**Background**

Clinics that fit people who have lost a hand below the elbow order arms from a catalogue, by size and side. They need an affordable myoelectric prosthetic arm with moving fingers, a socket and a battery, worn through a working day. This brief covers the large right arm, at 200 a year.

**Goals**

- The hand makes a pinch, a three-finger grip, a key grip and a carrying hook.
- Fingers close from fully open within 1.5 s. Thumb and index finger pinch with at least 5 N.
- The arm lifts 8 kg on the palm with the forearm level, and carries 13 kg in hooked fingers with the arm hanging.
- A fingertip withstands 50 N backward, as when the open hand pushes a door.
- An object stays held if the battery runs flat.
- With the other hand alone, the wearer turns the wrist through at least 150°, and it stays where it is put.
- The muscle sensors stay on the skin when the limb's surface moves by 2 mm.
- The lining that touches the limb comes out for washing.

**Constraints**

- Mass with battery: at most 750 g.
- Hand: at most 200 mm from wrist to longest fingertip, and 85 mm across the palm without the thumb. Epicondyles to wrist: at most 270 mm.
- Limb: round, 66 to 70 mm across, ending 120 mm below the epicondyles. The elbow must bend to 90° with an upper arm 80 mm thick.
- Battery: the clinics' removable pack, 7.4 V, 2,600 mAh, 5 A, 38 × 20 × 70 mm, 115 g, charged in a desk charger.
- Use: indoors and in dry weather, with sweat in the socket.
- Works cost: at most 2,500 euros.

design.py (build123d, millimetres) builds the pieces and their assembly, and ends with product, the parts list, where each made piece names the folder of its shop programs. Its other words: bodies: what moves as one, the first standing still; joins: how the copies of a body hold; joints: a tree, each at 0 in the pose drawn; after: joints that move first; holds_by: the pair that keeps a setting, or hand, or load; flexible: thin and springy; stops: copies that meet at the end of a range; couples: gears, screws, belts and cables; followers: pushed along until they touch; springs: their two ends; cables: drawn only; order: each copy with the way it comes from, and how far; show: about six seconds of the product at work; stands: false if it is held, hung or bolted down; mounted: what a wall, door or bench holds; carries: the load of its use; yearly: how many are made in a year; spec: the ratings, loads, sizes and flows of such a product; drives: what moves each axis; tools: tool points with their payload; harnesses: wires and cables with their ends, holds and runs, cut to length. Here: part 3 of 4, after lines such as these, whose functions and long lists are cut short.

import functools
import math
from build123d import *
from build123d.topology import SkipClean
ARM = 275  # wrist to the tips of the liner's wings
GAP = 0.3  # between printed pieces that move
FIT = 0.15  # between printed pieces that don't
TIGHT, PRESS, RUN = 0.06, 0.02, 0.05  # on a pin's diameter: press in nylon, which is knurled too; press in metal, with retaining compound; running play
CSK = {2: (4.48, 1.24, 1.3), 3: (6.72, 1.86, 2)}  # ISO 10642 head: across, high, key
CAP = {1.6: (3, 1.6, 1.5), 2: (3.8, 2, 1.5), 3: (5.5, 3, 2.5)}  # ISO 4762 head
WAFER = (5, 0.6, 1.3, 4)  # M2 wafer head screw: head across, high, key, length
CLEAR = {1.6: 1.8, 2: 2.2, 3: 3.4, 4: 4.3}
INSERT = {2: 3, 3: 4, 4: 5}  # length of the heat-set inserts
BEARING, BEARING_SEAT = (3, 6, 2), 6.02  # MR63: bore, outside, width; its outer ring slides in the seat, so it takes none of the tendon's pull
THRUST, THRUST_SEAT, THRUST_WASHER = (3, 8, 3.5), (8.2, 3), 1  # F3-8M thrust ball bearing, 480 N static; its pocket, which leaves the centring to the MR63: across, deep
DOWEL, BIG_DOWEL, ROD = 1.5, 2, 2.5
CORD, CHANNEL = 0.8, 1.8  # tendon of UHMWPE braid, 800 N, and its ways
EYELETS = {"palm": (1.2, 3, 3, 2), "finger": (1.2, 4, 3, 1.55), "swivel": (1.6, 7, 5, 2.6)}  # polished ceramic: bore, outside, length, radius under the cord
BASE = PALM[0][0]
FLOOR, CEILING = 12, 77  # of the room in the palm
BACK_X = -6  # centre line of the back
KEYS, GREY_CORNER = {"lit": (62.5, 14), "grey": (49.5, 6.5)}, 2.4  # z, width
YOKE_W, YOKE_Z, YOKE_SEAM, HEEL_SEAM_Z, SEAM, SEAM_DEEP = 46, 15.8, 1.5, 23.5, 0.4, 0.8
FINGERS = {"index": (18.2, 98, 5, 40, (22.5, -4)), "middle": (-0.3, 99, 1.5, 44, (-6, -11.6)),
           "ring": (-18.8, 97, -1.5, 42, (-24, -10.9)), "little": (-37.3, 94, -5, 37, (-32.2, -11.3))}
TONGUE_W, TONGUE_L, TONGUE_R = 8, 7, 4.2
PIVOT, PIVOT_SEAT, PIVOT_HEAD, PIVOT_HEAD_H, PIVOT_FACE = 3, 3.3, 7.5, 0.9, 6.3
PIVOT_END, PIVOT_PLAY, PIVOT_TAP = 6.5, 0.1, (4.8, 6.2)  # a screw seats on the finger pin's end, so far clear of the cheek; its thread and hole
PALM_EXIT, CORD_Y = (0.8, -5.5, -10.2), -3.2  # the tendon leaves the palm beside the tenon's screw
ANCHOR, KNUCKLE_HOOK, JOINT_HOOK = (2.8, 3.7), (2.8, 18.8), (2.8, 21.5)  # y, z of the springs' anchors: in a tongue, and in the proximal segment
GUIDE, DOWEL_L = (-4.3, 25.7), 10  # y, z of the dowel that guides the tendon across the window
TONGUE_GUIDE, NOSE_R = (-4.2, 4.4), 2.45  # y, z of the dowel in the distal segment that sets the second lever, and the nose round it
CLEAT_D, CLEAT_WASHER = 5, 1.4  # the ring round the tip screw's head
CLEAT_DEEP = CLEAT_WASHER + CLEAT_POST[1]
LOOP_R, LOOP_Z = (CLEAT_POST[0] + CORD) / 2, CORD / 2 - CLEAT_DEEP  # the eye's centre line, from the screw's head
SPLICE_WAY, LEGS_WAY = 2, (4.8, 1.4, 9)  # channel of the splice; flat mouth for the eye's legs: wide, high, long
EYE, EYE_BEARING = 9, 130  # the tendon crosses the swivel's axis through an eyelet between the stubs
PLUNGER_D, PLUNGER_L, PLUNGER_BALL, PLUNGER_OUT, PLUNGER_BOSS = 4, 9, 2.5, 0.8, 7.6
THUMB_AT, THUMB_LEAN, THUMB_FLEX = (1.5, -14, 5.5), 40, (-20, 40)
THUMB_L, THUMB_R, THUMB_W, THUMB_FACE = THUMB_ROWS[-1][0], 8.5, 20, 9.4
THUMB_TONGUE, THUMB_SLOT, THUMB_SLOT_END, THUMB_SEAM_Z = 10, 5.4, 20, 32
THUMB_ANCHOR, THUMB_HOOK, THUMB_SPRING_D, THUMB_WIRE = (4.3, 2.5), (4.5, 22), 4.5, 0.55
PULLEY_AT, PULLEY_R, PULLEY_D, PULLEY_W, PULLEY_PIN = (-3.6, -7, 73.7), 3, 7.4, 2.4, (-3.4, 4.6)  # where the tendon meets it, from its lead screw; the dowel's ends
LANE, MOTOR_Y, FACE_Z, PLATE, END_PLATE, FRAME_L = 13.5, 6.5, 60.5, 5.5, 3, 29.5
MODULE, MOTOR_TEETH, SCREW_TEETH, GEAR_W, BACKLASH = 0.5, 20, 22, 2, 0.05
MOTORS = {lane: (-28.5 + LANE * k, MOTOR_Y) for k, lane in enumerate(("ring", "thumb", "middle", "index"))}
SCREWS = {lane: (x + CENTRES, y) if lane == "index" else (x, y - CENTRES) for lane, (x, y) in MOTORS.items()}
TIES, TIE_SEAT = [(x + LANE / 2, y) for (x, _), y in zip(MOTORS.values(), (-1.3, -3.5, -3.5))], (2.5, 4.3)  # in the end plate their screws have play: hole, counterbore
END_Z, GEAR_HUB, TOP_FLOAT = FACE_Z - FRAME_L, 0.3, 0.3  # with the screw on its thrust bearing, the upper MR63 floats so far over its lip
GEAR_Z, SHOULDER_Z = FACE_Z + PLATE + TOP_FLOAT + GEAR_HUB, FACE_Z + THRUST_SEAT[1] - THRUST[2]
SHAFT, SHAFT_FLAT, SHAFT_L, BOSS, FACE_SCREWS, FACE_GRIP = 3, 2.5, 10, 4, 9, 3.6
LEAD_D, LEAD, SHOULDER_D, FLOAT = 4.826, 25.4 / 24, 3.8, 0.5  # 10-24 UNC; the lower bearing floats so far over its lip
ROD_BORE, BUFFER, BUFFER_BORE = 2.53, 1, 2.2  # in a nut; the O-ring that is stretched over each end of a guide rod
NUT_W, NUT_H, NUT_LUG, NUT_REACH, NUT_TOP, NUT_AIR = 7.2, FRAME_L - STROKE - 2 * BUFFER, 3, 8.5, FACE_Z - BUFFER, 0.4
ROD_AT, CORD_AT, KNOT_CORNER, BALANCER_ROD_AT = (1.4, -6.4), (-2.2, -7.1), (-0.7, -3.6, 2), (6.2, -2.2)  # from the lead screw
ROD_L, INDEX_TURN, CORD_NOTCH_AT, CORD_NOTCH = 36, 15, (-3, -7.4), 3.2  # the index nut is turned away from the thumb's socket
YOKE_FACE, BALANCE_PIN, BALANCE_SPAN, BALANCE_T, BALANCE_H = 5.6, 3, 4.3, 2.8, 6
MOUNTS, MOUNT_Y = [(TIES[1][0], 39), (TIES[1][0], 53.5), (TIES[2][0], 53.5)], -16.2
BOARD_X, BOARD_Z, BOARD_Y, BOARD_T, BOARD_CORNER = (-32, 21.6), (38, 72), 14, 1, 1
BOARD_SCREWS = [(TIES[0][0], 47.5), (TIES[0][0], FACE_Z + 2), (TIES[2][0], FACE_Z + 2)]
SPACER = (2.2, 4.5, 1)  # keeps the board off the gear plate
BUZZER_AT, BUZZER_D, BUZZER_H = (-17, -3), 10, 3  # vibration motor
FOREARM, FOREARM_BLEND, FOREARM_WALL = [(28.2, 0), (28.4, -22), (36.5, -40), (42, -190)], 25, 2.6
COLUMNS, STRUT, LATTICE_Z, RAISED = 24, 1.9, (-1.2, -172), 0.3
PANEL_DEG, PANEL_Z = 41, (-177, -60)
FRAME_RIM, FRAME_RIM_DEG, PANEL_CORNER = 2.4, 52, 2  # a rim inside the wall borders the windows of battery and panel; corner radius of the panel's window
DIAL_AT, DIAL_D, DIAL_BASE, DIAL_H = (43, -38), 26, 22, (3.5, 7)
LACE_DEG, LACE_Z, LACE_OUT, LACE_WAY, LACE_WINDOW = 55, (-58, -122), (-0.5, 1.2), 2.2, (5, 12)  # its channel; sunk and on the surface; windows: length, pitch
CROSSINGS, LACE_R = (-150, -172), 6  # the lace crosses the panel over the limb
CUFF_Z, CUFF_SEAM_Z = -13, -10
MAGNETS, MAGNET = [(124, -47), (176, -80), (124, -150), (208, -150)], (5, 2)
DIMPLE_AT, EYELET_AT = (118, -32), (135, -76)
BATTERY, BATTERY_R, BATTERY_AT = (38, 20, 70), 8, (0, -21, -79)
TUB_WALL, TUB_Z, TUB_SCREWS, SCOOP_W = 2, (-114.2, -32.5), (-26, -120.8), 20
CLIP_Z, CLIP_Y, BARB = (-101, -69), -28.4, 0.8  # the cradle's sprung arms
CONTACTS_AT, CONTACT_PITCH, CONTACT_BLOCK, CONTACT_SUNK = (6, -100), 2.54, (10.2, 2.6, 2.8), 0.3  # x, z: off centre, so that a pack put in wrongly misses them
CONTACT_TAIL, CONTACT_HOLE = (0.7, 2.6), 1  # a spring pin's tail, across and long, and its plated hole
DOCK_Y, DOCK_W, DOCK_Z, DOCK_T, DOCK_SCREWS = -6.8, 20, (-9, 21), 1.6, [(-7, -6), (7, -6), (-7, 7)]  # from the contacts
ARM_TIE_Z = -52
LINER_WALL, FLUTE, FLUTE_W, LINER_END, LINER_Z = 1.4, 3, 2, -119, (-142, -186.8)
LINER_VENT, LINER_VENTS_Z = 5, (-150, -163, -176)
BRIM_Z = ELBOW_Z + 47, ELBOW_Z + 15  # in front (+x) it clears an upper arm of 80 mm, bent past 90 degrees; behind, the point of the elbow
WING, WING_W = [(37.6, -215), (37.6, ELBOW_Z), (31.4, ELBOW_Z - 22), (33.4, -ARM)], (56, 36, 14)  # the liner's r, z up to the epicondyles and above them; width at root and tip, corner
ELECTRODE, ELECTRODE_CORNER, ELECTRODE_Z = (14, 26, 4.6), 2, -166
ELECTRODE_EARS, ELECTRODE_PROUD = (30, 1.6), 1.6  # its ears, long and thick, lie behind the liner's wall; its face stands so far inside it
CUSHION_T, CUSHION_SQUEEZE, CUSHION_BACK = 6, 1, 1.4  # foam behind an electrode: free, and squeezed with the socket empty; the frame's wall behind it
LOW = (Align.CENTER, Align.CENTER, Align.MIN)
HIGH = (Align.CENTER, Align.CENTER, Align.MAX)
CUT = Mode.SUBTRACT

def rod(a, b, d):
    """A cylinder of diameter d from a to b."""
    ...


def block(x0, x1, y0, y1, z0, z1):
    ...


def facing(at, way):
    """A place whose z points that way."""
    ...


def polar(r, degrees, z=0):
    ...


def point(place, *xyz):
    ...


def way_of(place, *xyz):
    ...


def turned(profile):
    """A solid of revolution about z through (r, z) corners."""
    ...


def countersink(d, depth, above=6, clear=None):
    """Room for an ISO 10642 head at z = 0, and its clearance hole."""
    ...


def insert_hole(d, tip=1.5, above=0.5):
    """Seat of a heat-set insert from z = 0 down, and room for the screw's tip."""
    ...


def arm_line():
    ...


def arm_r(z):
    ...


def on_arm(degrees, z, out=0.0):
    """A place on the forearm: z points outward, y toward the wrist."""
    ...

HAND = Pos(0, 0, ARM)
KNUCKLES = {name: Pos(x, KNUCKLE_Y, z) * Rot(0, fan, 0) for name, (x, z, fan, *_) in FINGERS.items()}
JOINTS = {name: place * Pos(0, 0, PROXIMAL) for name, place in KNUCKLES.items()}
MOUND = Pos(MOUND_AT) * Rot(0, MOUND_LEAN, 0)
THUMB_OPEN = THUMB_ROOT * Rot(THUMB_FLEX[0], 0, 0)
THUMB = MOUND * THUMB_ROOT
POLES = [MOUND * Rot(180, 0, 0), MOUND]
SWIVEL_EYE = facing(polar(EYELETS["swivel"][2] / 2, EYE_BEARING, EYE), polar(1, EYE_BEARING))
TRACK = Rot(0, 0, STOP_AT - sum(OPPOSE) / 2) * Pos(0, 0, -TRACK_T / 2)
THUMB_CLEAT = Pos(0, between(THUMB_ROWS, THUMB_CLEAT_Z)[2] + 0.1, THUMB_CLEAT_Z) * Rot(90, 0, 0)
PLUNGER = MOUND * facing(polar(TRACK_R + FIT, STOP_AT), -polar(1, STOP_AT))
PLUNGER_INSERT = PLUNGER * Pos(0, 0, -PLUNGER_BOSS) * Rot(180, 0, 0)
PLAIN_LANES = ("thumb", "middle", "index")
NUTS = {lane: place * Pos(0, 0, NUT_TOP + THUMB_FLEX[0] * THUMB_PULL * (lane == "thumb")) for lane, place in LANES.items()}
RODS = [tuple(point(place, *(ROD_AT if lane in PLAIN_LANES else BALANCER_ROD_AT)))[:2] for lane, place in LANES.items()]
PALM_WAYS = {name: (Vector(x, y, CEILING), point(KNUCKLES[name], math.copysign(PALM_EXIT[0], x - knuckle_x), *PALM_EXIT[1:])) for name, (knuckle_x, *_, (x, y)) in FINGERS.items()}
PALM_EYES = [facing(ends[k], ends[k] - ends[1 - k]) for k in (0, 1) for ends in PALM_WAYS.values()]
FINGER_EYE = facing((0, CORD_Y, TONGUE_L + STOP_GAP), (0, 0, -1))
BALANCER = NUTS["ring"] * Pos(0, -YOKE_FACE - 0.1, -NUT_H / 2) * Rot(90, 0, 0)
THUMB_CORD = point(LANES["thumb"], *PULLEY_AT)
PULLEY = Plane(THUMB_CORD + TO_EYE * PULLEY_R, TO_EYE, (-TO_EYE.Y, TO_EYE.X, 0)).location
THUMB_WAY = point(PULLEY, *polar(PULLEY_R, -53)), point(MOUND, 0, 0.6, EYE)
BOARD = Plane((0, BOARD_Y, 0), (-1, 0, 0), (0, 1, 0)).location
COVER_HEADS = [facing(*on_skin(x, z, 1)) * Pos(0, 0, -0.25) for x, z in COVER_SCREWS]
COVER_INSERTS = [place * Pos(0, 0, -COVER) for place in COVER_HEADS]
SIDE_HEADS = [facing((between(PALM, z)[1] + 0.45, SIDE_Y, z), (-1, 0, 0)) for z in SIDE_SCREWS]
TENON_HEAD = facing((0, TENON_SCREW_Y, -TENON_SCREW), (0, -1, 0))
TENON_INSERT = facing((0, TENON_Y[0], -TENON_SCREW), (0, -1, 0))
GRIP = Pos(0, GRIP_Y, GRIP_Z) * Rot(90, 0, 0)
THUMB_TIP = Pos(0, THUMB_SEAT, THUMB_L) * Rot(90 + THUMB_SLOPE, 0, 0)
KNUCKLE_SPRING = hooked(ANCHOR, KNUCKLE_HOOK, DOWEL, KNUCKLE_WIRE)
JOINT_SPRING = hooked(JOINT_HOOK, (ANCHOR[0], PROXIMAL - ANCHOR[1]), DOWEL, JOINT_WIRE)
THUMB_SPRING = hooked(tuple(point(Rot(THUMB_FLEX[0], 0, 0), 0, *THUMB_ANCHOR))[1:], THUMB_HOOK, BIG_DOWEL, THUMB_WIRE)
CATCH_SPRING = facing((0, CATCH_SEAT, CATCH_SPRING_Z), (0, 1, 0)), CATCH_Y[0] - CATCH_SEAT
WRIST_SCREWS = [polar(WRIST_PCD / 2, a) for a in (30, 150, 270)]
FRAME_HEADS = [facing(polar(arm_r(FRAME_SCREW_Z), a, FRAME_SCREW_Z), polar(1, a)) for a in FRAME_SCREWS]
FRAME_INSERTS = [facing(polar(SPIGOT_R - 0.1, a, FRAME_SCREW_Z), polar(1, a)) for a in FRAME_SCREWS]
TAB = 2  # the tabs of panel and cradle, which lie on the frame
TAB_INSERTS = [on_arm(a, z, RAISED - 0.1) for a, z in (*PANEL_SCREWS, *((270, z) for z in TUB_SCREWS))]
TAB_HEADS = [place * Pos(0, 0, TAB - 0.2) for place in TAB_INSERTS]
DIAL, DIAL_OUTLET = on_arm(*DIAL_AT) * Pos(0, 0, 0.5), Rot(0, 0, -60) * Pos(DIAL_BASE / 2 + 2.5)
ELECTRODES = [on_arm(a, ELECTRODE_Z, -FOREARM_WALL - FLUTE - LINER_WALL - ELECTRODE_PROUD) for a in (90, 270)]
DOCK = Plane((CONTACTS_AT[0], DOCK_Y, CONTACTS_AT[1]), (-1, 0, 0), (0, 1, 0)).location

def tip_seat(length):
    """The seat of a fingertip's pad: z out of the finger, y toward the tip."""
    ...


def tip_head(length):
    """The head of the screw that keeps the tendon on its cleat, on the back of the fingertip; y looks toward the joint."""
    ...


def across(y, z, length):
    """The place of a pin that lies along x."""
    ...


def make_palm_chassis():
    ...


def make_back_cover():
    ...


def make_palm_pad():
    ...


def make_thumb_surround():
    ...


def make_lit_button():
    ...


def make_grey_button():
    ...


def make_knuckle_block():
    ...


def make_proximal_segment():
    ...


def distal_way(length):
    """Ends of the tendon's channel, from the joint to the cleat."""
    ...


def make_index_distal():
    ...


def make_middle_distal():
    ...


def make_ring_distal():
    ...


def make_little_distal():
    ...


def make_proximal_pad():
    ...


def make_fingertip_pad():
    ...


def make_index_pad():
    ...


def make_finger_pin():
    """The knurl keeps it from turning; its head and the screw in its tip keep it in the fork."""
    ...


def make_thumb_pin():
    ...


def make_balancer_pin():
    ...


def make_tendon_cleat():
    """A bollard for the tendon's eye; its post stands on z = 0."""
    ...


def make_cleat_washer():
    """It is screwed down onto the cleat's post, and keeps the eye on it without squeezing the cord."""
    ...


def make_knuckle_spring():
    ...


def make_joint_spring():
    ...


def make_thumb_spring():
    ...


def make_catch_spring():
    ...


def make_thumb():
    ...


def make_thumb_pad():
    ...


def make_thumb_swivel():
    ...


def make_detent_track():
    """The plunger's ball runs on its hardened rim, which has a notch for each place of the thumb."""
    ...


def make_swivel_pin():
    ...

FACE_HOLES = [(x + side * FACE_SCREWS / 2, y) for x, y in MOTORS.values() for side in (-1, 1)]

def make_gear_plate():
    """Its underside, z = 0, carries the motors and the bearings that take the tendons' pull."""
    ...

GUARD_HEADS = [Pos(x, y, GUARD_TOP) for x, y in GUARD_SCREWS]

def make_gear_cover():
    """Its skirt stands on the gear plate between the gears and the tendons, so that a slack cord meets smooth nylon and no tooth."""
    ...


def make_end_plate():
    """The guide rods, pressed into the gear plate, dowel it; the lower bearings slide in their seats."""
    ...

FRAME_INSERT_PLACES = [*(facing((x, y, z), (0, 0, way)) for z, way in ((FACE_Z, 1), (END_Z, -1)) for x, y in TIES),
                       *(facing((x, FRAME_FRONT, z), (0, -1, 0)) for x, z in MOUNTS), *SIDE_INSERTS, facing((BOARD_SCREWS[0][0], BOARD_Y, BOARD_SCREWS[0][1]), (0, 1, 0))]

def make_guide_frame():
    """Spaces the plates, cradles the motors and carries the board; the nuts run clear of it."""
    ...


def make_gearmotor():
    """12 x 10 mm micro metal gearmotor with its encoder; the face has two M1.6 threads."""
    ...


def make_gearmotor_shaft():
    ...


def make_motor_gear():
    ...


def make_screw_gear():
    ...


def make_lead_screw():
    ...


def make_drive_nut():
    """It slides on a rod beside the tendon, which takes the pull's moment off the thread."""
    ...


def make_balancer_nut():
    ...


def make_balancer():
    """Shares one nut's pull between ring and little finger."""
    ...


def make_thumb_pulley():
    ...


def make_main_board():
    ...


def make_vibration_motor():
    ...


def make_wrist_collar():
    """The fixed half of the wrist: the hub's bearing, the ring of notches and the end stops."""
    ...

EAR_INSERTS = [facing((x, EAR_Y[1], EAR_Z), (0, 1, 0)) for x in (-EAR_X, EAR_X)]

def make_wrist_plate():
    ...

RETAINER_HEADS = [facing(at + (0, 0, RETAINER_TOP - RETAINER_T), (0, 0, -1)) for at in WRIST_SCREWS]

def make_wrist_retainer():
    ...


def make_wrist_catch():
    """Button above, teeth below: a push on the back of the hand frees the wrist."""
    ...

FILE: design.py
# ---------------------------------------------------------------- forearm

def band(a0, a1, z0, z1, outside=RAISED, inside=-FOREARM_WALL + RAISED):
    """A patch of the forearm's wall between two bearings and two heights."""
    outer, inner = (arm_line().moved(Pos(grow)) for grow in (outside, inside))
    wall = Face(Wire([*outer.edges(), Edge.make_line(outer @ 1, inner @ 1), *inner.edges(), Edge.make_line(inner @ 0, outer @ 0)]))
    return Solid.revolve((wall & block(0, 60, -1, 1, z0, z1)).faces()[0], a1 - a0, Axis.Z).rotate(Axis.Z, a0)


@functools.cache
def lattice_column():
    """One column of the triangular lattice: its faces, and those that close it on each side."""
    step, z, row = 360 / COLUMNS, LATTICE_Z[0], 0
    with BuildPart() as column:
        add(band(0, step, FOREARM[-1][1] - 1, 1, 0, -FOREARM_WALL))
        holes = []
        while z > LATTICE_Z[1]:
            side = 2 * math.pi * arm_r(z - 4) / COLUMNS
            high = side * math.sqrt(3) / 2
            rise = high / math.hypot(1, (arm_r(z - high) - arm_r(z)) / high)
            for way in (1, -1):
                with BuildSketch(mode=Mode.PRIVATE) as hole:
                    with Locations((0, -way * high / 6)):
                        RegularPolygon(high / 3 - STRUT / 2, 3, major_radius=False, rotation=90 * way)
                    fillet(hole.vertices(), 0.7)
                prism = Solid.extrude(hole.face().moved(Pos(0, 0, -4)), (0, 0, 5.5))
                holes += [on_arm(a, z - rise / 2) * prism for a in ((step / 2,) if (row + (way > 0)) % 2 else (0, step))]
            z, row = z - rise, row + 1
        add(holes, mode=CUT)
    sides = [[], [], []]
    for face in column.faces():
        bearing = math.degrees(math.atan2(face.center().Y, face.center().X))
        sides[(bearing > 0.01) + (bearing > step - 0.01)].append(face)
    return sides


def lattice(first, count):
    """So many columns side by side, as one solid."""
    start, faces, end = lattice_column()
    turns = [Rot(0, 0, 360 / COLUMNS * k) for k in range(first, first + count)]
    ends = [] if count == COLUMNS else [*(turns[0] * f for f in start), *(turns[-1] * f for f in end)]
    return Solid(Shell([turn * face for turn in turns for face in faces] + ends))


def lace_point(degrees, z):
    """The lace lies sunk in its channel, and rises to the surface before it crosses the panel."""
    risen = min(max((z - LACE_Z[1]) / (CROSSINGS[0] + LACE_R - LACE_Z[1]), 0), 1)
    return on_arm(degrees, z, LACE_OUT[0] + (LACE_OUT[1] - LACE_OUT[0]) * risen).position


def lace_bend(side, z, way):
    """Bearing and z along a quarter turn, from the channel above (way = 1) or below a crossing to the panel's edge."""
    sweep = math.degrees(LACE_R / arm_r(z))
    return [(side * (LACE_DEG - sweep * (1 - math.cos(t))), z + way * LACE_R * (1 - math.sin(t))) for t in (math.pi * k / 6 for k in range(4))]


def lace_guide(places, d, beyond=0.0):
    """A tube along the lace through places (bearing, z)."""
    points = [lace_point(*place) for place in places]
    for end, near in ((0, 1), (-1, -2)):
        points[end] += (points[end] - points[near]).normalized() * beyond
    path = Edge.make_spline(points)
    return Solid.sweep(Face(Wire.make_circle(d / 2, Plane(path @ 0, z_dir=path % 0))), path)


LACE_CHANNEL = [(LACE_DEG, z) for z in LACE_Z]
LACE_BENDS = [lace_bend(1, CROSSINGS[1], 1), lace_bend(-1, CROSSINGS[1], 1)[::-1] + lace_bend(-1, CROSSINGS[0], -1), lace_bend(1, CROSSINGS[0], 1)[::-1]]
PANEL_GUIDES = [(a, z) for z in CROSSINGS for a in (-11, 11)]


def liner_r(z):
    return arm_r(z) - FOREARM_WALL - FLUTE

def wing_line(grow):
    """r, z of the liner's outside from the frame's mouth on."""
    return [(r + grow, z) for r, z in ((liner_r(LINER_Z[1]), LINER_Z[1]), *WING)]


def wing_zone(less):
    """All that lies above the brim, which is cut down at the elbow's crease, and a wing below it on each side."""
    root, tip = (wide / 2 - less for wide in WING_W[:2])
    front, rear = (z + 1.5 * less for z in BRIM_Z)
    with BuildPart() as zone:
        with BuildSketch(Plane.XZ) as outline:
            Polygon((-60, 0), (-60, rear), (-root, rear), (-tip, less - ARM + 0.2), (tip, less - ARM + 0.2), (root, front), (60, front), (60, 0), align=None)
            fillet(outline.vertices().group_by(Axis.Y)[0], WING_W[2] - less)
            fillet([v for v in outline.vertices() if abs(abs(v.X) - root) < 0.01], 6)
        extrude(amount=60, both=True)
    return zone.part


def frame_mouth():
    """A lip on which the liner's flutes stand, and two wings that spring over the epicondyles and hang the arm on them."""
    (r, end), inner, outer = FOREARM[-1], wing_line(FIT), wing_line(FIT + FOREARM_WALL)
    with BuildPart() as mouth:
        with BuildSketch(Plane.XZ):
            with BuildLine():
                inside, outside = Spline(inner), Spline((r + RAISED, end), *outer[1:])
                Polyline(inside @ 0, (r + RAISED, LINER_Z[1]), outside @ 0)
                Line(inside @ 1, outside @ 1)
            make_face()
        revolve(axis=Axis.Z)
        add(wing_zone(3), mode=Mode.INTERSECT)
    return mouth.part


def frame_patches(less=0.0):
    """The frame's solid places: cuff, borders of panel and battery, backs of the electrodes, and bosses. With less: their middles, right through the wall."""
    spans = [(-23, 206, CUFF_Z, 3, -RUN), (-LACE_DEG - 4, LACE_DEG + 4, PANEL_Z[0] - 5, PANEL_Z[1] + 11, RAISED),
             (-FRAME_RIM_DEG, FRAME_RIM_DEG, LINER_Z[0] + 3, PANEL_Z[1] + 11, RAISED - FRAME_RIM),  # it ends above the liner's flutes
             (217, 323, PANEL_Z[1] + 10, TUB_SCREWS[0] + 4, RAISED - FRAME_RIM), (229, 311, TUB_SCREWS[1] - 4.2, -40, RAISED - FRAME_RIM),
             *((a - 17, a + 17, LINER_Z[1] + 1, ELECTRODE_Z + 19, RAISED) for a in (90, 270))]
    bosses = [*((at, 9.5, 2.2) for at in MAGNETS), (EYELET_AT, 15, 2.8), (DIMPLE_AT, 14, 2.8)]
    return [*(band(a0 + less, a1 - less, z0 + less, z1 - less, RAISED + 2 * less, bore - FOREARM_WALL - 2 * less) for a0, a1, z0, z1, bore in spans),
            *(on_arm(*at) * rod((0, 0, -deep - 3 * less), (0, 0, 0.6 + 2 * less), d - 2 * less) for at, d, deep in bosses),
            *(place * rod((0, 0, -1.5), (0, 0, -INSERT[2] - 0.6), 6) for place in TAB_INSERTS if not less),
            DIAL * rod((0, 0, -9), (0, 0, 2 * less), DIAL_BASE + 3 - 2 * less) - band(0, 100, -70, -10, 0.15 - FOREARM_WALL - 2 * less, -20)]


def cushion_outline(grow=0.0):
    with BuildSketch() as outline:
        RectangleRounded(ELECTRODE[0] + 2 * grow, ELECTRODE_EARS[0] + 2 * grow, ELECTRODE_CORNER + grow)
    return outline.sketch


def make_forearm_frame():
    floor, (window, pitch) = ELECTRODE[2] + CUSHION_T - CUSHION_SQUEEZE, LACE_WINDOW
    with BuildPart() as blister:  # behind an electrode
        extrude(Pos(0, 0, floor + CUSHION_BACK) * cushion_outline(GAP + CUSHION_BACK), amount=-4)
        fillet(blister.edges().group_by(Axis.Z)[-1], 1.2)
    with BuildPart() as pocket:  # of its cushion
        extrude(Pos(0, 0, floor) * cushion_outline(GAP), amount=-CUSHION_T)
        add(block(-2, 2, 0, ELECTRODE_EARS[0] / 2 + 3, floor - CUSHION_T, floor - 2))  # its leads move in here
    with BuildPart() as opening:  # the panel's window
        add(band(-PANEL_DEG - 2, PANEL_DEG + 2, PANEL_Z[0] - 1.5, PANEL_Z[1] + 0.5, 5, -8))
        fillet(opening.edges().filter_by(GeomType.LINE).filter_by(Plane.XY), PANEL_CORNER)
    with BuildPart() as solid:
        for patch in frame_patches():
            add(patch)
        add(frame_mouth())
        add([place * blister.part for place in ELECTRODES])
        add([place * pocket.part for place in ELECTRODES], mode=CUT)
        add(band(-22, 205, CUFF_SEAM_Z - SEAM, CUFF_SEAM_Z, 2, RAISED - SEAM), mode=CUT)
        add([lace_guide(way, LACE_WAY + 1.8) for way in (LACE_CHANNEL, *LACE_BENDS)])
        for way in (LACE_CHANNEL, *LACE_BENDS):
            add(lace_guide(way, LACE_WAY, 0.6), mode=CUT)
        add(lace_guide([(LACE_DEG, z + LACE_R + 1) for z in CROSSINGS], LACE_WAY - 0.7), mode=CUT)  # the outward strand passes the last bend
        add(lace_guide([(LACE_DEG, LACE_Z[1]), (LACE_DEG, CROSSINGS[0] + LACE_R + 2)], LACE_WAY - 0.2), mode=CUT)
        add([on_arm(LACE_DEG, LACE_Z[0] - pitch * k) * block(-1, 1, 0.3, window, LACE_OUT[0], 3) for k in range(6)], mode=CUT)
        add(opening.part, mode=CUT)
        add(tub(TUB_WALL + GAP), mode=CUT)
        add(tub(TUB_WALL + 2 * BARB) & block(-30, 30, CLIP_Y - GAP, 0, CLIP_Z[0] - 1, CLIP_Z[1] + 1), mode=CUT)  # room for the cradle's arms to spring
        add([on_arm(*at) * rod((0, 0, -1), (0, 0, 2), MAGNET[0] + 0.1) for at in MAGNETS], mode=CUT)
        add([on_arm(*EYELET_AT) * rod(polar(r, a, -5), polar(r, a, 2), d) for r, a, d in ((0, 0, 5), *((5.4, 90 + 120 * k, 2) for k in range(3)))], mode=CUT)
        add(on_arm(*DIMPLE_AT) * rod((0, 0, -1.2), (0, 0, 2), 9), mode=CUT)
        add(DIAL * rod((0, 0, -1), (0, 0, 4), DIAL_BASE + 0.1), mode=CUT)
        add([place * countersink(3, 4) for place in FRAME_HEADS], mode=CUT)
        add([place * insert_hole(2, FRAME_RIM) for place in TAB_INSERTS], mode=CUT)
    with SkipClean(), BuildPart() as frame:  # the lattice keeps its columns as faces
        add(lattice(0, COLUMNS).cut(*frame_patches(0.6)).fuse(*solid.solids()), clean=False)
    return frame.part


def make_forearm_panel():
    """The frame's second part: the lace draws its free end onto the soft liner."""
    with BuildPart() as rim:
        add(band(-PANEL_DEG, PANEL_DEG, *PANEL_Z))
        for z0, z1 in ((CROSSINGS[1] + 3, CROSSINGS[0] - 3), (CROSSINGS[0] + 3, PANEL_Z[1] - 6)):
            add(band(5 - PANEL_DEG, PANEL_DEG - 5, z0, z1, 2, -5), mode=CUT)
        add(band(-32, 12, PANEL_Z[1] - 1.5, PANEL_Z[1] + 10, RAISED + TAB, RAISED))  # tab
        add([rod(lace_point(a - 4, z), lace_point(a + 4, z), 3.4) for a, z in PANEL_GUIDES])
        add([rod(lace_point(a - 5, z), lace_point(a + 5, z), 1.3) for a, z in PANEL_GUIDES], mode=CUT)
        add([place * countersink(2, 4) for place in TAB_HEADS[:2]], mode=CUT)
    outline = band(2 - PANEL_DEG, PANEL_DEG - 2, PANEL_Z[0] + 2, PANEL_Z[1] - 2, 2, -5)
    with SkipClean(), BuildPart() as panel:
        add((lattice(-3, 6) & outline).fuse(rim.solid()), clean=False)
    return panel.part


def tub(grow):
    """The battery's recess, grown and rounded at its corners by so much."""
    half = BATTERY[0] / 2 + GAP + grow
    with BuildPart() as recess:
        add(block(-half, half, -50, BATTERY_AT[1] + BATTERY[1] / 2 + grow, TUB_Z[0] - grow, TUB_Z[1] + grow))
        if grow:
            fillet(recess.edges().filter_by(Axis.Y), grow)
    return recess.part


def make_battery_cradle():
    half, floor = BATTERY[0] / 2 + GAP, BATTERY_AT[1] + BATTERY[1] / 2
    barb, stop = BATTERY_AT[1] - BATTERY[1] / 2 + BATTERY_R - 3.5, 2 * BATTERY_AT[2] - TUB_Z[0]
    with BuildPart() as cradle:
        add(tub(TUB_WALL))
        add(band(185, 355, TUB_Z[0] - 5, TUB_Z[1] + 5, 45, RAISED + TAB - 0.4), mode=CUT)
        add([band(260, 280, TUB_SCREWS[1] - 4, TUB_Z[0] + 1, RAISED + TAB, RAISED), band(258, 282, TUB_Z[1] - 1, TUB_SCREWS[0] + 4, RAISED + TAB, RAISED)])
        add(tub(0), mode=CUT)
        for side in (-1, 1):  # a sprung arm with a barb in each side wall
            with BuildSketch(Plane.XY.offset(CLIP_Z[0])):
                Polygon(*[(side * x, y) for x, y in ((half + 0.5, barb + 1.6), (half - GAP - BARB, barb), (half + 0.5, barb - 2.7))][::side], align=None)
            extrude(amount=CLIP_Z[1] - CLIP_Z[0])
        add(block(-30, 30, CLIP_Y - 1, floor - 0.5, CLIP_Z[0] - 1, CLIP_Z[1] + 1) - block(-31, 31, CLIP_Y, floor, *CLIP_Z), mode=CUT)
        with BuildSketch(Plane.YZ):  # end stops with a lead-in; a finger goes between them to lift the pack
            Polygon((floor + 1, stop), (floor + 1, TUB_Z[1] + 1), (floor - 14, TUB_Z[1] + 1), (floor - 14, stop + 1), (floor - 12, stop), align=None)
        extrude(amount=half + 1, both=True)
        add(block(-SCOOP_W / 2, SCOOP_W / 2, -40, floor, stop - 1, TUB_Z[1]), mode=CUT)
        add([DOCK * rod((*at, 0), (*at, floor - DOCK_Y + 1), 6) for at in DOCK_SCREWS])
        add([DOCK * Pos(at) * insert_hole(2, 0.1) for at in DOCK_SCREWS], mode=CUT)  # blind toward the pack
        with Locations(DOCK):
            Box(CONTACT_BLOCK[0] + 2 * GAP, CONTACT_BLOCK[1] + 2 * GAP, 10, mode=CUT)
        add(block(-3, 3, floor + 1, -2, ARM_TIE_Z - 4, ARM_TIE_Z + 4))  # bridge for the harness's tie
        add(block(-4, 4, -6.5, -4, ARM_TIE_Z - 2, ARM_TIE_Z + 2), mode=CUT)
        add([place * countersink(2, 4) for place in TAB_HEADS[2:]], mode=CUT)
    return cradle.part


def make_battery():
    """It is charged off the arm, in a desk charger, which also reads the thermistor on the fifth pad."""
    with BuildPart() as battery:
        Box(*BATTERY)
        fillet(battery.edges().filter_by(Axis.Z), BATTERY_R)
        chamfer([e for k in (0, -1) for e in battery.edges().group_by(Axis.Z)[k]], 0.8)
        with Locations([(CONTACTS_AT[0] + CONTACT_PITCH * (1.5 - k), BATTERY[1] / 2, CONTACTS_AT[1] - BATTERY_AT[2]) for k in range(5)]):
            Box(CONTACT_PITCH - 0.4, 2 * CONTACT_SUNK, 5, mode=CUT)
    return battery.part


def make_dock_board():
    with BuildPart() as board:
        with BuildSketch():
            with Locations((0, sum(DOCK_Z) / 2)):
                RectangleRounded(DOCK_W, DOCK_Z[1] - DOCK_Z[0], BOARD_CORNER)
            with Locations(DOCK_SCREWS):
                Circle(CLEAR[2] / 2, mode=CUT)
            with GridLocations(CONTACT_PITCH, 1, 4, 1):
                Circle(CONTACT_HOLE / 2, mode=CUT)
        extrude(amount=DOCK_T)
    return board.part


def make_dock_contacts():
    """Four spring pins in a block, pushed in by 1 mm of their 1.4; the block lies on the board, and their tails are soldered through it."""
    with BuildPart() as contacts:
        Box(*CONTACT_BLOCK, align=HIGH)
        with GridLocations(CONTACT_PITCH, 1, 4, 1):
            Cylinder(0.5, DOCK_Y - BATTERY_AT[1] - BATTERY[1] / 2 + CONTACT_SUNK, align=HIGH)
            Cylinder(CONTACT_TAIL[0] / 2, CONTACT_TAIL[1], align=LOW)
        fillet(contacts.edges().group_by(Axis.Z)[0], 0.3)
    return contacts.part


def liner_form(less):
    """The liner's plain outside, or the surface so far under it."""
    with BuildPart() as form:
        with BuildSketch(Plane.XZ):
            with BuildLine():
                wing = Spline(wing_line(-less))
                side = Line(wing @ 0, (liner_r(LINER_Z[0]) - less, LINER_Z[0]))
                dome = Spline(side @ 1, (0, LINER_END - less), tangents=(side % 1, (-1, 0)))
                Polyline(dome @ 1, (0, -ARM), wing @ 1)
            make_face()
        revolve(axis=Axis.Z)
    return form.part


FLUTES = [a for a in range(0, 360, 360 // COLUMNS) if a % 180 != 90]  # one stands close on each side of an electrode
LINER_VENTS = [on_arm(a + 180 / COLUMNS, z, -FOREARM_WALL - FLUTE) for a in FLUTES if not 60 <= a % 180 < 120 for z in LINER_VENTS_Z]


def liner_moulding():
    """The liner as it leaves the mould, with the electrodes' windows."""
    top, foot = LINER_Z
    with BuildPart() as liner:
        add(liner_form(0))
        with BuildSketch(Plane.XZ, mode=Mode.PRIVATE) as flute:
            Polygon((liner_r(foot) - 0.6, foot), (liner_r(foot) + FLUTE - 0.1, foot), (liner_r(top) + FLUTE - 0.1, top - 2), (liner_r(top) - 0.6, top + 1), align=None)
        add([Rot(0, 0, a) * Solid.extrude(flute.sketch.face().moved(Pos(0, -FLUTE_W / 2, 0)), (0, FLUTE_W, 0)) for a in FLUTES])
        add(liner_form(LINER_WALL), mode=CUT)
        add(wing_zone(0), mode=Mode.INTERSECT)
        for place in ELECTRODES:
            with BuildSketch(Plane(place).offset(-2)):
                RectangleRounded(ELECTRODE[0] + 2 * GAP, ELECTRODE[1] + 2 * GAP, ELECTRODE_CORNER)
            extrude(amount=10, mode=CUT)
    return liner.part


def make_liner():
    """A soft, fluted, vented cup with wings. With the limb in it, its flutes are locked behind the frame's lip; empty, it folds and comes out for washing."""
    with BuildPart() as liner:
        add(liner_moulding())
        add([place * rod((0, 0, 1), (0, 0, -2 * LINER_WALL), LINER_VENT) for place in LINER_VENTS], mode=CUT)
    return liner.part


def make_electrode():
    """A myoelectric sensor with its amplifier; three steel contacts look toward the skin."""
    with BuildPart() as electrode:
        with BuildSketch():
            RectangleRounded(*ELECTRODE[:2], ELECTRODE_CORNER)
        extrude(amount=ELECTRODE[2])
        extrude(Pos(0, 0, ELECTRODE[2]) * cushion_outline(), amount=-ELECTRODE_EARS[1])
        with GridLocations(1, 8.5, 1, 3):
            Box(10, 4, 0.8, align=HIGH)
        fillet(electrode.edges().group_by(Axis.Z)[0], 0.5)
    return electrode.part


def make_electrode_cushion():
    """It keeps the contacts on the skin with 2 to 8 N: they follow the limb from 2.4 inside the liner's bore to 0.6 behind it."""
    with BuildPart() as cushion:
        extrude(cushion_outline(), amount=CUSHION_T)
    return cushion.part


def make_dial_base():
    with BuildPart() as base:
        Cylinder(DIAL_BASE / 2, DIAL_H[0], align=LOW)
        Cylinder(5, DIAL_H[0] + 4, align=LOW)
        add(DIAL_OUTLET * block(-3, 0, -2.5, 2.5, 1.1, DIAL_H[0]))
        add(DIAL_OUTLET * block(-1.5, 1, -1.1, 1.1, 1.7, 2.9), mode=CUT)  # the lace's outlet
    return base.part


def make_dial_knob():
    with BuildPart() as knob:
        with Locations((0, 0, DIAL_H[0] + 0.1)):
            Cylinder(DIAL_D / 2, DIAL_H[1], align=LOW)
            with PolarLocations(DIAL_D / 2 - 4, 8):
                add(Pos(0, 0, DIAL_H[1]) * Rot(0, 30, 0) * block(-1, 8, -8, 8, 0, 4), mode=CUT)  # facets round the crown
            Cylinder(5.05, 4, align=LOW, mode=CUT)
            with PolarLocations(DIAL_D / 2 + 0.2, 36):
                Cylinder(0.7, DIAL_H[1] - 3, align=LOW, mode=CUT)  # grip
    return knob.part


# ---------------------------------------------------------------- standard parts

def make_countersunk(d, length):
    head, high, key = CSK[d]
    with BuildPart() as screw:
        add(turned([(0, 0), (head / 2, 0), (d / 2, -high), (d / 2, 0.1 * d - length), (0.4 * d, -length), (0, -length)]))
        with BuildSketch():
            RegularPolygon(key / 2, 6, major_radius=False)
        extrude(amount=-0.55 * d, mode=CUT)
    return screw.part


def make_wafer_screw():
    head, high, key, length = WAFER
    with BuildPart() as screw:
        add(turned([(0, high), (head / 2 - 0.3, high), (head / 2, high - 0.3), (head / 2, 0), (1, 0), (1, 0.2 - length), (0.8, -length), (0, -length)]))
        with BuildSketch(Plane.XY.offset(high)):
            RegularPolygon(key / 2, 6, major_radius=False)
        extrude(amount=-1.1, mode=CUT)
    return screw.part


def make_cap_screw(d, length):
    head, high, key = CAP[d]
    with BuildPart() as screw:
        add(turned([(0, high), (head / 2, high), (head / 2, 0), (d / 2, 0), (d / 2, 0.12 * d - length), (0.38 * d, -length), (0, -length)]))
        with BuildSketch(Plane.XY.offset(high)):
            RegularPolygon(key / 2, 6, major_radius=False)
        extrude(amount=-0.55 * d, mode=CUT)
    return screw.part


def make_insert(d):
    with BuildPart() as insert:
        Cylinder((d + 1) / 2, INSERT[d], align=HIGH)
        Hole(d / 2)
    return insert.part


def make_dowel(d, length):
    with BuildPart() as dowel:
        Cylinder(d / 2, length, align=LOW)
        chamfer(dowel.edges().filter_by(GeomType.CIRCLE), 0.1 * min(d, 2))
    return dowel.part


def make_spring_pin(d, length):
    """ISO 8752, as it sits in its hole."""
    with BuildPart() as pin:
        Cylinder(d / 2, length, align=LOW)
        chamfer(pin.edges().filter_by(GeomType.CIRCLE), 0.1 * d)
        Hole(0.3 * d)
        add(block(0, d, -0.06 * d, 0.06 * d, 0, length), mode=CUT)
    return pin.part


def make_ring(inside, outside, high):
    with BuildPart() as ring:
        Cylinder(outside / 2, high, align=LOW)
        Hole(inside / 2)
    return ring.part


def make_buffer():
    with BuildPart() as ring:
        Torus((BUFFER_BORE + BUFFER) / 2, BUFFER / 2)
    return ring.part


def make_eyelet(name):
    bore, d, length, r = EYELETS[name]
    with BuildPart() as eyelet:
        with BuildSketch(Plane.XZ):
            with Locations((bore / 2 + r, -length / 2)):
                Circle(r)
                Rectangle(d, length, align=(Align.MIN, Align.CENTER))
            Rectangle(d, length, align=(Align.CENTER, Align.MAX), mode=Mode.INTERSECT)
        revolve(axis=Axis.Z)
    return eyelet.part


def make_plunger_body():
    """M4 ball plunger."""
    with BuildPart() as body:
        Cylinder(PLUNGER_D / 2, PLUNGER_L, align=HIGH)
        chamfer(body.edges().filter_by(GeomType.CIRCLE), 0.3)
        Cylinder(PLUNGER_BALL / 2 - 0.015, 0.15, align=HIGH, mode=CUT)  # rolled in, keeps the ball
        add(rod((0, 0, -0.15), (0, 0, -0.6 * PLUNGER_L), PLUNGER_BALL + 0.1), mode=CUT)
        add(block(-3, 3, -0.3, 0.3, -PLUNGER_L, 0.7 - PLUNGER_L), mode=CUT)
    return body.part


def make_plunger_ball():
    with BuildPart() as nose:
        with Locations((0, 0, PLUNGER_OUT - PLUNGER_BALL / 2)):
            Sphere(PLUNGER_BALL / 2)
    return nose.part


# ---------------------------------------------------------------- assembly

def mesh_turn(lane):
    """A gap of the screw's gear looks at the motor's, which has a tooth on each of its axes."""
    (mx, my), (sx, sy) = MOTORS[lane], SCREWS[lane]
    return Rot(0, 0, math.degrees(math.atan2(my - sy, mx - sx)) + 180 / SCREW_TEETH)


TIPS = {name: HAND * JOINTS[name] * tip_seat(f[3]) for name, f in FINGERS.items()}
TIP_HEADS = [*(HAND * JOINTS[name] * tip_head(f[3]) for name, f in FINGERS.items()), HAND * THUMB * THUMB_CLEAT]
PIN_SIDE = Rot(0, -90, 0)  # the pivot pins' heads look toward the little finger
PIVOTS = [HAND * place * PIN_SIDE for place in (*KNUCKLES.values(), *JOINTS.values())]
BEARINGS = [HAND * Pos(x, y, z - BEARING[2]) for z in (FACE_Z + PLATE + TOP_FLOAT, END_Z) for x, y in SCREWS.values()]

if __name__ == "__main__":
    knuckle, proximal, grip, tip, pin = make_knuckle_block(), make_proximal_segment(), make_proximal_pad(), make_fingertip_pad(), make_finger_pin()
    knuckle_spring, joint_spring, swivel_pin = make_knuckle_spring(), make_joint_spring(), make_swivel_pin()
    motor, shaft, motor_gear, screw_gear, lead_screw = make_gearmotor(), make_gearmotor_shaft(), make_motor_gear(), make_screw_gear(), make_lead_screw()
    nut, guide_rod, buffer, electrode, magnet = make_drive_nut(), make_dowel(ROD, ROD_L), make_buffer(), make_electrode(), make_dowel(*MAGNET)
    cleat, cleat_washer, palm_eyelet, finger_eyelet = make_tendon_cleat(), make_cleat_washer(), make_eyelet("palm"), make_eyelet("finger")
    inner_ring, outer_ring, spacer = make_ring(BEARING[0], 4.1, BEARING[2]), make_ring(4.2, *BEARING[1:]), make_ring(*SPACER)
    thrust_washer, thrust_race = make_ring(THRUST[0], THRUST[1] - 0.2, THRUST_WASHER), make_ring(THRUST[0] + 0.2, THRUST[1], THRUST[2] - THRUST_WASHER)
    small_insert, large_insert = make_insert(2), make_insert(3)
    tongue_anchor, finger_anchor, guide = make_spring_pin(DOWEL, TONGUE_W), make_spring_pin(DOWEL, DOWEL_L), make_dowel(ROD, DOWEL_L)
    cover_screw, tenon_screw, mount_screw, tie_screw = (make_countersunk(2, length) for length in (5, 16, 12, 8))
    tongue_guide, pin_screw, cushion = make_dowel(ROD, TONGUE_W), make_wafer_screw(), make_electrode_cushion()
    retainer_screw, frame_screw = make_countersunk(3, 20), make_countersunk(3, 8)
    face_screw, small_screw, spacer_screw, ear_screw = make_cap_screw(1.6, 5), make_cap_screw(2, 4), make_cap_screw(2, 5), make_cap_screw(3, 8)
    assembly = Compound(children=[
        HAND * make_forearm_frame(),  # Forearm frame-1
        HAND * make_forearm_panel(),  # Forearm panel-1
        HAND * make_liner(),  # Liner-1
        *[HAND * place * electrode for place in ELECTRODES],  # Electrode
        *[HAND * place * Pos(0, 0, ELECTRODE[2]) * cushion for place in ELECTRODES],  # Electrode cushion
        HAND * make_battery_cradle(),  # Battery cradle-1
        HAND * Pos(BATTERY_AT) * make_battery(),  # Battery-1
        HAND * DOCK * make_dock_board(),  # Dock board-1
        HAND * DOCK * make_dock_contacts(),  # Dock contacts-1
        HAND * DIAL * Pos(0, 0, -1) * make_dial_base(),  # Dial base-1
        HAND * DIAL * Pos(0, 0, -1) * make_dial_knob(),  # Dial knob-1
        *[HAND * on_arm(*at) * Pos(0, 0, -1) * magnet for at in MAGNETS],  # Cover magnet
        HAND * make_wrist_collar(),  # Wrist collar-1
        HAND * make_wrist_plate(),  # Wrist plate-1
        HAND * make_wrist_retainer(),  # Wrist retainer-1
        HAND * make_wrist_catch(),  # Wrist catch-1
        HAND * CATCH_SPRING[0] * make_catch_spring(),  # Catch spring-1
        HAND * make_palm_chassis(),  # Palm chassis-1
        HAND * make_back_cover(),  # Back cover-1
        HAND * make_palm_pad(),  # Palm pad-1
        HAND * make_thumb_surround(),  # Thumb surround-1
        *[HAND * place * knuckle for place in KNUCKLES.values()],  # Knuckle block
        *[HAND * place * proximal for place in KNUCKLES.values()],  # Proximal segment
        *[HAND * place * GRIP * grip for place in KNUCKLES.values()],  # Proximal pad
        HAND * JOINTS["index"] * make_index_distal(),  # Index distal-1
        HAND * JOINTS["middle"] * make_middle_distal(),  # Middle distal-1
        HAND * JOINTS["ring"] * make_ring_distal(),  # Ring distal-1
        HAND * JOINTS["little"] * make_little_distal(),  # Little distal-1
        TIPS["index"] * make_index_pad(),  # Index pad-1
        *[TIPS[name] * tip for name in ("middle", "ring", "little")],  # Fingertip pad
        *[place * Pos(0, 0, PIVOT_FACE) * pin for place in PIVOTS],  # Finger pin
        *[place * Rot(180, 0, 0) * Pos(0, 0, PIVOT_END) * pin_screw for place in PIVOTS],  # Pin screw
        *[HAND * place * across(*ANCHOR, TONGUE_W) * tongue_anchor for place in KNUCKLES.values()],  # Tongue anchor
        *[HAND * place * across(ANCHOR[0], -ANCHOR[1], TONGUE_W) * tongue_anchor for place in JOINTS.values()],  # Tongue anchor
        *[HAND * place * across(*hook, DOWEL_L) * finger_anchor for hook in (KNUCKLE_HOOK, JOINT_HOOK) for place in KNUCKLES.values()],  # Finger anchor
        *[HAND * place * across(*GUIDE, DOWEL_L) * guide for place in KNUCKLES.values()],  # Tendon guide
        *[HAND * place * across(*TONGUE_GUIDE, TONGUE_W) * tongue_guide for place in JOINTS.values()],  # Tongue guide
        *[HAND * place * palm_eyelet for place in PALM_EYES],  # Palm eyelet
        *[HAND * place * FINGER_EYE * finger_eyelet for place in KNUCKLES.values()],  # Finger eyelet
        *[HAND * place * KNUCKLE_SPRING[0] * knuckle_spring for place in KNUCKLES.values()],  # Knuckle spring
        *[HAND * place * JOINT_SPRING[0] * joint_spring for place in KNUCKLES.values()],  # Joint spring
        HAND * MOUND * make_thumb_swivel(),  # Thumb swivel-1
        *[HAND * pole * swivel_pin for pole in POLES],  # Swivel pin
        HAND * MOUND * SWIVEL_EYE * make_eyelet("swivel"),  # Swivel eyelet-1
        HAND * MOUND * TRACK * make_detent_track(),  # Detent track-1
        HAND * PLUNGER_INSERT * make_insert(PLUNGER_D),  # Plunger insert-1
        HAND * PLUNGER * make_plunger_body(),  # Plunger body-1
        HAND * PLUNGER * make_plunger_ball(),  # Plunger ball-1
        HAND * THUMB * make_thumb(),  # Thumb-1
        HAND * THUMB * THUMB_TIP * make_thumb_pad(),  # Thumb pad-1
        HAND * THUMB * PIN_SIDE * Pos(0, 0, THUMB_FACE) * make_thumb_pin(),  # Thumb pin-1
        HAND * THUMB * THUMB_SPRING[0] * make_thumb_spring(),  # Thumb spring-1
        HAND * MOUND * THUMB_OPEN * across(*THUMB_ANCHOR, THUMB_TONGUE) * make_spring_pin(BIG_DOWEL, THUMB_TONGUE),  # Swivel anchor-1
        HAND * THUMB * across(*THUMB_HOOK, 16) * make_spring_pin(BIG_DOWEL, 16),  # Thumb anchor-1
        HAND * PULLEY * make_thumb_pulley(),  # Thumb pulley-1
        HAND * PULLEY * Pos(0, 0, PULLEY_PIN[0]) * make_dowel(BIG_DOWEL, PULLEY_PIN[1] - PULLEY_PIN[0]),  # Pulley dowel-1
        HAND * Pos(0, 0, FACE_Z) * make_gear_plate(),  # Gear plate-1
        HAND * make_gear_cover(),  # Gear cover-1
        HAND * Pos(0, 0, END_Z) * make_end_plate(),  # End plate-1
        HAND * make_guide_frame(),  # Guide frame-1
        *[HAND * Pos(x, y, FACE_Z) * motor for x, y in MOTORS.values()],  # Gearmotor
        *[HAND * Pos(x, y, FACE_Z) * shaft for x, y in MOTORS.values()],  # Gearmotor shaft
        *[HAND * Pos(x, y, GEAR_Z) * motor_gear for x, y in MOTORS.values()],  # Motor gear
        *[HAND * Pos(x, y, GEAR_Z) * mesh_turn(lane) * screw_gear for lane, (x, y) in SCREWS.items()],  # Screw gear
        *[HAND * Pos(x, y, SHOULDER_Z) * lead_screw for x, y in SCREWS.values()],  # Lead screw
        *[place * inner_ring for place in BEARINGS],  # Bearing inner ring
        *[place * outer_ring for place in BEARINGS],  # Bearing outer ring
        *[HAND * Pos(x, y, SHOULDER_Z) * thrust_washer for x, y in SCREWS.values()],  # Thrust bearing washer
        *[HAND * Pos(x, y, SHOULDER_Z + THRUST_WASHER) * thrust_race for x, y in SCREWS.values()],  # Thrust bearing race
        *[HAND * Pos(x, y, END_Z - END_PLATE) * guide_rod for x, y in RODS],  # Guide rod
        *[HAND * Pos(x, y, z) * buffer for z in (FACE_Z - BUFFER / 2, END_Z + BUFFER / 2) for x, y in RODS],  # Nut buffer
        HAND * NUTS["ring"] * make_balancer_nut(),  # Balancer nut-1
        HAND * BALANCER * make_balancer(),  # Balancer-1
        HAND * BALANCER * Pos(0, 0, BALANCE_T + 0.1) * make_balancer_pin(),  # Balancer pin-1
        *[HAND * NUTS[lane] * nut for lane in PLAIN_LANES],  # Drive nut
        HAND * BOARD * make_main_board(),  # Main board-1
        HAND * BOARD * Pos(-BACK_X, KEYS["lit"][0], BOARD_T) * make_lit_button(),  # Lit button-1
        HAND * BOARD * Pos(-BACK_X, KEYS["grey"][0], BOARD_T) * make_grey_button(),  # Grey button-1
        HAND * Pos(*BUZZER_AT, FLOOR - 1.5) * make_vibration_motor(),  # Vibration motor-1
        *[HAND * place * small_insert for place in COVER_INSERTS],  # Cover insert
        *[HAND * place * cover_screw for place in COVER_HEADS],  # Cover screw
        *[place * Pos(0, 0, -CLEAT_DEEP) * cleat for place in TIP_HEADS],  # Tendon cleat
        *[place * cleat_washer for place in TIP_HEADS],  # Cleat washer
        *[place * cover_screw for place in TIP_HEADS],  # Tip screw
        *[HAND * place * TENON_INSERT * small_insert for place in KNUCKLES.values()],  # Knuckle insert
        *[HAND * place * TENON_HEAD * tenon_screw for place in KNUCKLES.values()],  # Knuckle screw

        *[HAND * place * small_insert for place in FRAME_INSERT_PLACES],  # Block insert
        *[HAND * Pos(x, y, FACE_Z + PLATE) * tie_screw for x, y in TIES],  # Plate screw
        *[HAND * place * tie_screw for place in GUARD_HEADS],  # Gear cover screw
        *[HAND * facing((x, y, END_Z - END_PLATE + CAP[2][1]), (0, 0, -1)) * small_screw for x, y in TIES],  # End screw
        *[HAND * place * tie_screw for place in SIDE_HEADS],  # Side screw
        *[HAND * facing((x, MOUNT_Y, z), (0, -1, 0)) * mount_screw for x, z in MOUNTS],  # Block screw
        *[HAND * Pos(x, y, FACE_Z + FACE_GRIP) * face_screw for x, y in FACE_HOLES],  # Motor screw
        HAND * BOARD * Pos(-BOARD_SCREWS[0][0], BOARD_SCREWS[0][1], BOARD_T) * small_screw,  # Board screw-1
        *[HAND * BOARD * Pos(-x, z, -SPACER[2]) * spacer for x, z in BOARD_SCREWS[1:]],  # Board spacer
        *[HAND * BOARD * Pos(-x, z, BOARD_T) * spacer_screw for x, z in BOARD_SCREWS[1:]],  # Spacer screw
        *[HAND * facing(at + (0, 0, BASE), (0, 0, -1)) * large_insert for at in WRIST_SCREWS],  # Wrist insert
        *[HAND * place * large_insert for place in (*EAR_INSERTS, *FRAME_INSERTS)],  # Wrist insert
        *[HAND * place * retainer_screw for place in RETAINER_HEADS],  # Retainer screw
        *[HAND * place * Pos(0, 0, 4) * ear_screw for place in EAR_INSERTS],  # Wrist screw
        *[HAND * place * frame_screw for place in FRAME_HEADS],  # Frame screw
        *[HAND * place * small_insert for place in TAB_INSERTS],  # Tab insert
        *[HAND * place * cover_screw for place in TAB_HEADS],  # Tab screw
        *[HAND * DOCK * Pos(at) * small_insert for at in DOCK_SCREWS],  # Dock insert
        *[HAND * DOCK * Pos(*at, DOCK_T) * small_screw for at in DOCK_SCREWS],  # Dock screw
    ])


# ---------------------------------------------------------------- product

def at(place, *xyz):
    """A point of a place in the hand, in the product's frame."""
    return [round(v, 3) for v in point(HAND * place, *(xyz or (0, 0, 0)))]


def along(place, *xyz):
    return [round(v, 5) for v in way_of(place, *xyz)]


def spot(x, y, z):
    return [round(x, 3), round(y, 3), round(z + ARM, 3)]


def copies(name, *numbers):
    return [f"{name}-{n}" for n in numbers]


def made(material, finish, *names, **more):
    return {name: {"folder": name.lower().replace(" ", "_"), "material": material, "finish": finish, **more} for name in names}


def bought(what, *names, **more):
    return {name: {"bought": what, **more} for name in names}


def thread(male, d, pitch, start, end):
    return {"male": male, "d": d, "pitch": pitch, "from": list(start), "to": list(end)}


def put(names, way=None, travel=15):
    return {"put": [names] if isinstance(names, str) else names, **({"from": list(way), "travel": travel} if way else {})}


def put_each(name, places, first=1, travel=15):
    return [put(f"{name}-{first + k}", along(place, 0, 0, 1), travel) for k, place in enumerate(places)]


UP, DOWN, BACK, FRONT = [0, 0, 1], [0, 0, -1], [0, 1, 0], [0, -1, 0]
NYLON, RUBBER = "#26272b plastic", "#303237 rubber"
# The stock high-power winding (1000 rpm, stall 0.056 N m at 1.6 A on 6 V); the drivers hold it to 1 A.
GEARMOTOR = "DC gear motor, micro metal 12 mm, high power, 30:1, on 7.4 V 1200 rpm, 0.033 N m at 1 A, with magnetic encoder and six leads"
NUMBER = {name: k + 1 for k, name in enumerate(FINGERS)}
LANE_NUMBER = {lane: k + 1 for k, lane in enumerate(MOTORS)}
DISTALS = {name: f"{name.title()} distal-1" for name in FINGERS}
TIP_PADS = {name: "Index pad-1" if n == 1 else f"Fingertip pad-{n - 1}" for name, n in NUMBER.items()}
LANE_NUTS = {lane: "Balancer nut-1" if n == 1 else f"Drive nut-{n - 1}" for lane, n in LANE_NUMBER.items()}
LANE_OF = {name: "ring" if name == "little" else name for name in FINGERS}

# The drive: 0.033 N m at the drivers' limit, for the moment of gripping, and a quarter of it without end. Gears 95%, lead screw with its bearings 40%
# (lead angle 4.7 degrees against a friction angle of 6.6: it locks itself), guide rod 82%, ceramic eyelets 85%.
GEARING = SCREW_TEETH / MOTOR_TEETH
NUT_SPEED = 0.88 * 1200 / 60 / GEARING * LEAD  # 16.9 mm/s against two fingers' springs: they close in 1 s
TENDON_PULL = 33 * GEARING * 0.95 * 2 * math.pi * 0.4 / LEAD * 0.82 * 0.85  # 57 N: 6.2 N at a fingertip in a pinch, 9 N at the thumb's


def drive(joint, lane, pull, share=1.0):
    """pull: mm of tendon for each degree of the joint."""
    peak, n = TENDON_PULL * share * math.degrees(pull) / 1000, LANE_NUMBER[lane]
    return {"joint": joint, "by": [f"Gearmotor-{n}", f"Gearmotor shaft-{n}"], "rated": round(peak / 4, 2), "peak": round(peak, 2), "speed": round(NUT_SPEED / pull)}


def spliced_eye(body, head, throat):
    """A tendon's end: from the splice's throat, round the post under a tip screw's head, and back. A locked Brummel splice holds 80% of the braid's 800 N, and doesn't slip."""
    come, go = (point(head, side * (LOOP_R - GAP), LOOP_R, LOOP_Z) for side in (1, -1))
    return [*([body, spot(*p), list((come - throat).normalized())] for p in (throat, come)),
            *([body, at(head, *polar(LOOP_R + RUN, a, LOOP_Z)), along(head, *polar(1, a - 90))] for a in range(0, -181, -30)),
            *([body, spot(*p), list((throat - go).normalized())] for p in (go, throat))]


def finger_tendon(name):
    """A stopper knot under nut or balancer, and a spliced eye at the fingertip."""
    lane, k, j, (entry, leave) = LANE_OF[name], KNUCKLES[name], JOINTS[name], PALM_WAYS[name]
    start, end = distal_way(FINGERS[name][3])
    if lane == "ring":
        first = [[body, at(BALANCER, BALANCE_SPAN * (1 if name == "ring" else -1), y, BALANCE_T / 2), UP] for body, y in (("ring nut", -BALANCE_H / 2), ("balancer", BALANCE_H / 2))]
    else:
        first = [[f"{lane} nut", at(NUTS[lane], *CORD_AT, z), UP] for z in (-NUT_LUG, 0)]
    slant, last = (leave - entry).normalized(), (end - start).normalized()
    return {"d": CORD, "finish": "grey plastic", "through": [
        *first, ["palm", spot(*(entry + slant * 0.6 - (0, 0, 1.2))), UP],
        *(["palm", spot(*(p + slant * (way * EYELETS["palm"][2] / 2))), list(slant)] for p, way in ((entry, 1), (leave, -1))),
        *([f"{name} proximal", at(k, 0, y, z), along(k, 0, 0, 1)] for y, z in ((CORD_Y, TONGUE_L + EYELETS["finger"][2] / 2), (GUIDE[0] + (ROD + CORD) / 2, GUIDE[1]))),
        [f"{name} distal", at(j, *start), along(j, *last)], *spliced_eye(f"{name} distal", j * tip_head(FINGERS[name][3]), point(j, *(end - last * LEGS_WAY[2])))]}


def thumb_tendon():
    leave, eye = THUMB_WAY
    down = (eye - leave).normalized()
    return {"d": CORD, "finish": "grey plastic", "through": [
        *(["thumb nut", at(NUTS["thumb"], *CORD_AT, z), UP] for z in (-NUT_LUG, 0)),
        ["palm", spot(*THUMB_CORD), UP], ["palm", at(PULLEY, *polar(PULLEY_R, -115)), along(PULLEY, *polar(1, -25))], ["palm", spot(*leave), list(down)],
        ["palm", spot(*(eye - down * 10)), list(down)], ["swivel", at(MOUND, 0, 0, EYE + 0.3), along(MOUND * SWIVEL_EYE, 0, 0, -1)],
        ["swivel", at(MOUND, THUMB_AT[0], -4, EYE + 2), along(MOUND, 0, -0.85, 0.53)],
        *spliced_eye("thumb", THUMB * THUMB_CLEAT * Rot(0, 0, 180), point(THUMB * THUMB_CLEAT, 0, -CLEAT_D, LOOP_Z + 0.6))]}


def lace():
    """From the dial down its channel, across the panel and back, and up the same channel: 60 N in it presses the panel on the limb with about 170 N."""
    out, back = ([(way * a, z) for a in (30, 15, 0, -15, -30)] for way, z in ((1, CROSSINGS[1]), (-1, CROSSINGS[0])))
    down, up = ([(a + side * 0.6, z) for a, z in LACE_CHANNEL[::side]] for side in (1, -1))
    places = [*down, (LACE_DEG, CROSSINGS[0]), *LACE_BENDS[0], *out, *LACE_BENDS[1], *back, *LACE_BENDS[2], *up]
    first, last = (point(DIAL * DIAL_OUTLET, 0, side * 0.45, 1.3) for side in (1, -1))
    points = [first, *(lace_point(*place) for place in places), last]
    legs = [(b - a).normalized() for a, b in zip(points, points[1:])]
    ways = [a + b for a, b in zip([legs[0], *legs], [*legs, legs[-1]])]
    ways[1:3], ways[-3:-1] = [legs[1]] * 2, [legs[-2]] * 2
    return {"d": 0.8, "finish": "light grey plastic", "through": [["forearm", spot(*p), list(way.normalized())] for p, way in zip(points, ways)]}


def finger_steps(name):
    """Each spring is pinned into its tongue on the bench and goes in with it; its other eye is drawn onto its anchor through the window, and the pad comes last."""
    n, k = NUMBER[name], KNUCKLES[name]
    side, outward, inward = along(k, -1, 0, 0), along(k, 0, 0, 1), along(k, 0, 0, -1)
    return [
        {"group": f"{name} tip", "steps": [put(DISTALS[name]), put(f"Tendon cleat-{n}", along(TIP_HEADS[n - 1], 0, 0, 1)), put(f"Joint spring-{n}", inward),
                                           put([f"Tongue anchor-{n + 4}", f"Tongue guide-{n}"], side), put(TIP_PADS[name], along(TIPS[name], 0, 0, 1))]},
        {"group": f"{name} knuckle", "steps": [put(f"Knuckle block-{n}"), put(f"Knuckle insert-{n}", FRONT), put(f"Knuckle spring-{n}", outward), put(f"Tongue anchor-{n}", side)]},
        {"group": f"{name} finger", "steps": [
            put(f"Proximal segment-{n}"), put(f"Finger eyelet-{n}", inward, 20), put(f"@{name} tip", outward, 30), put(f"Finger pin-{n + 4}", side),
            put(f"@{name} knuckle", inward, 30), put(f"Finger pin-{n}", side), put(copies("Pin screw", n, n + 4), along(k, 1, 0, 0)),
            put([*copies("Finger anchor", n, n + 4), f"Tendon guide-{n}"], side), put(f"Proximal pad-{n}", FRONT)]}]


def lane_steps(lane):
    n = LANE_NUMBER[lane]
    return {"group": f"{lane} screw", "steps": [put(f"Lead screw-{n}"), put("@ring nut" if lane == "ring" else LANE_NUTS[lane], DOWN, 35),
                                                put([f"Bearing inner ring-{n + 4}", f"Bearing outer ring-{n + 4}"], DOWN), put([f"Thrust bearing washer-{n}", f"Thrust bearing race-{n}"], UP)]}


ALL4, MOTOR_AMPS = (1, 2, 3, 4), 1
MOTOR_LEADS = [("M{}A", "red", MOTOR_AMPS), ("M{}B", "white", MOTOR_AMPS), ("+3V3", "blue", 0.01), ("GND", "black", 0.01), ("ENC{}A", "yellow", 0.001), ("ENC{}B", "green", 0.001)]
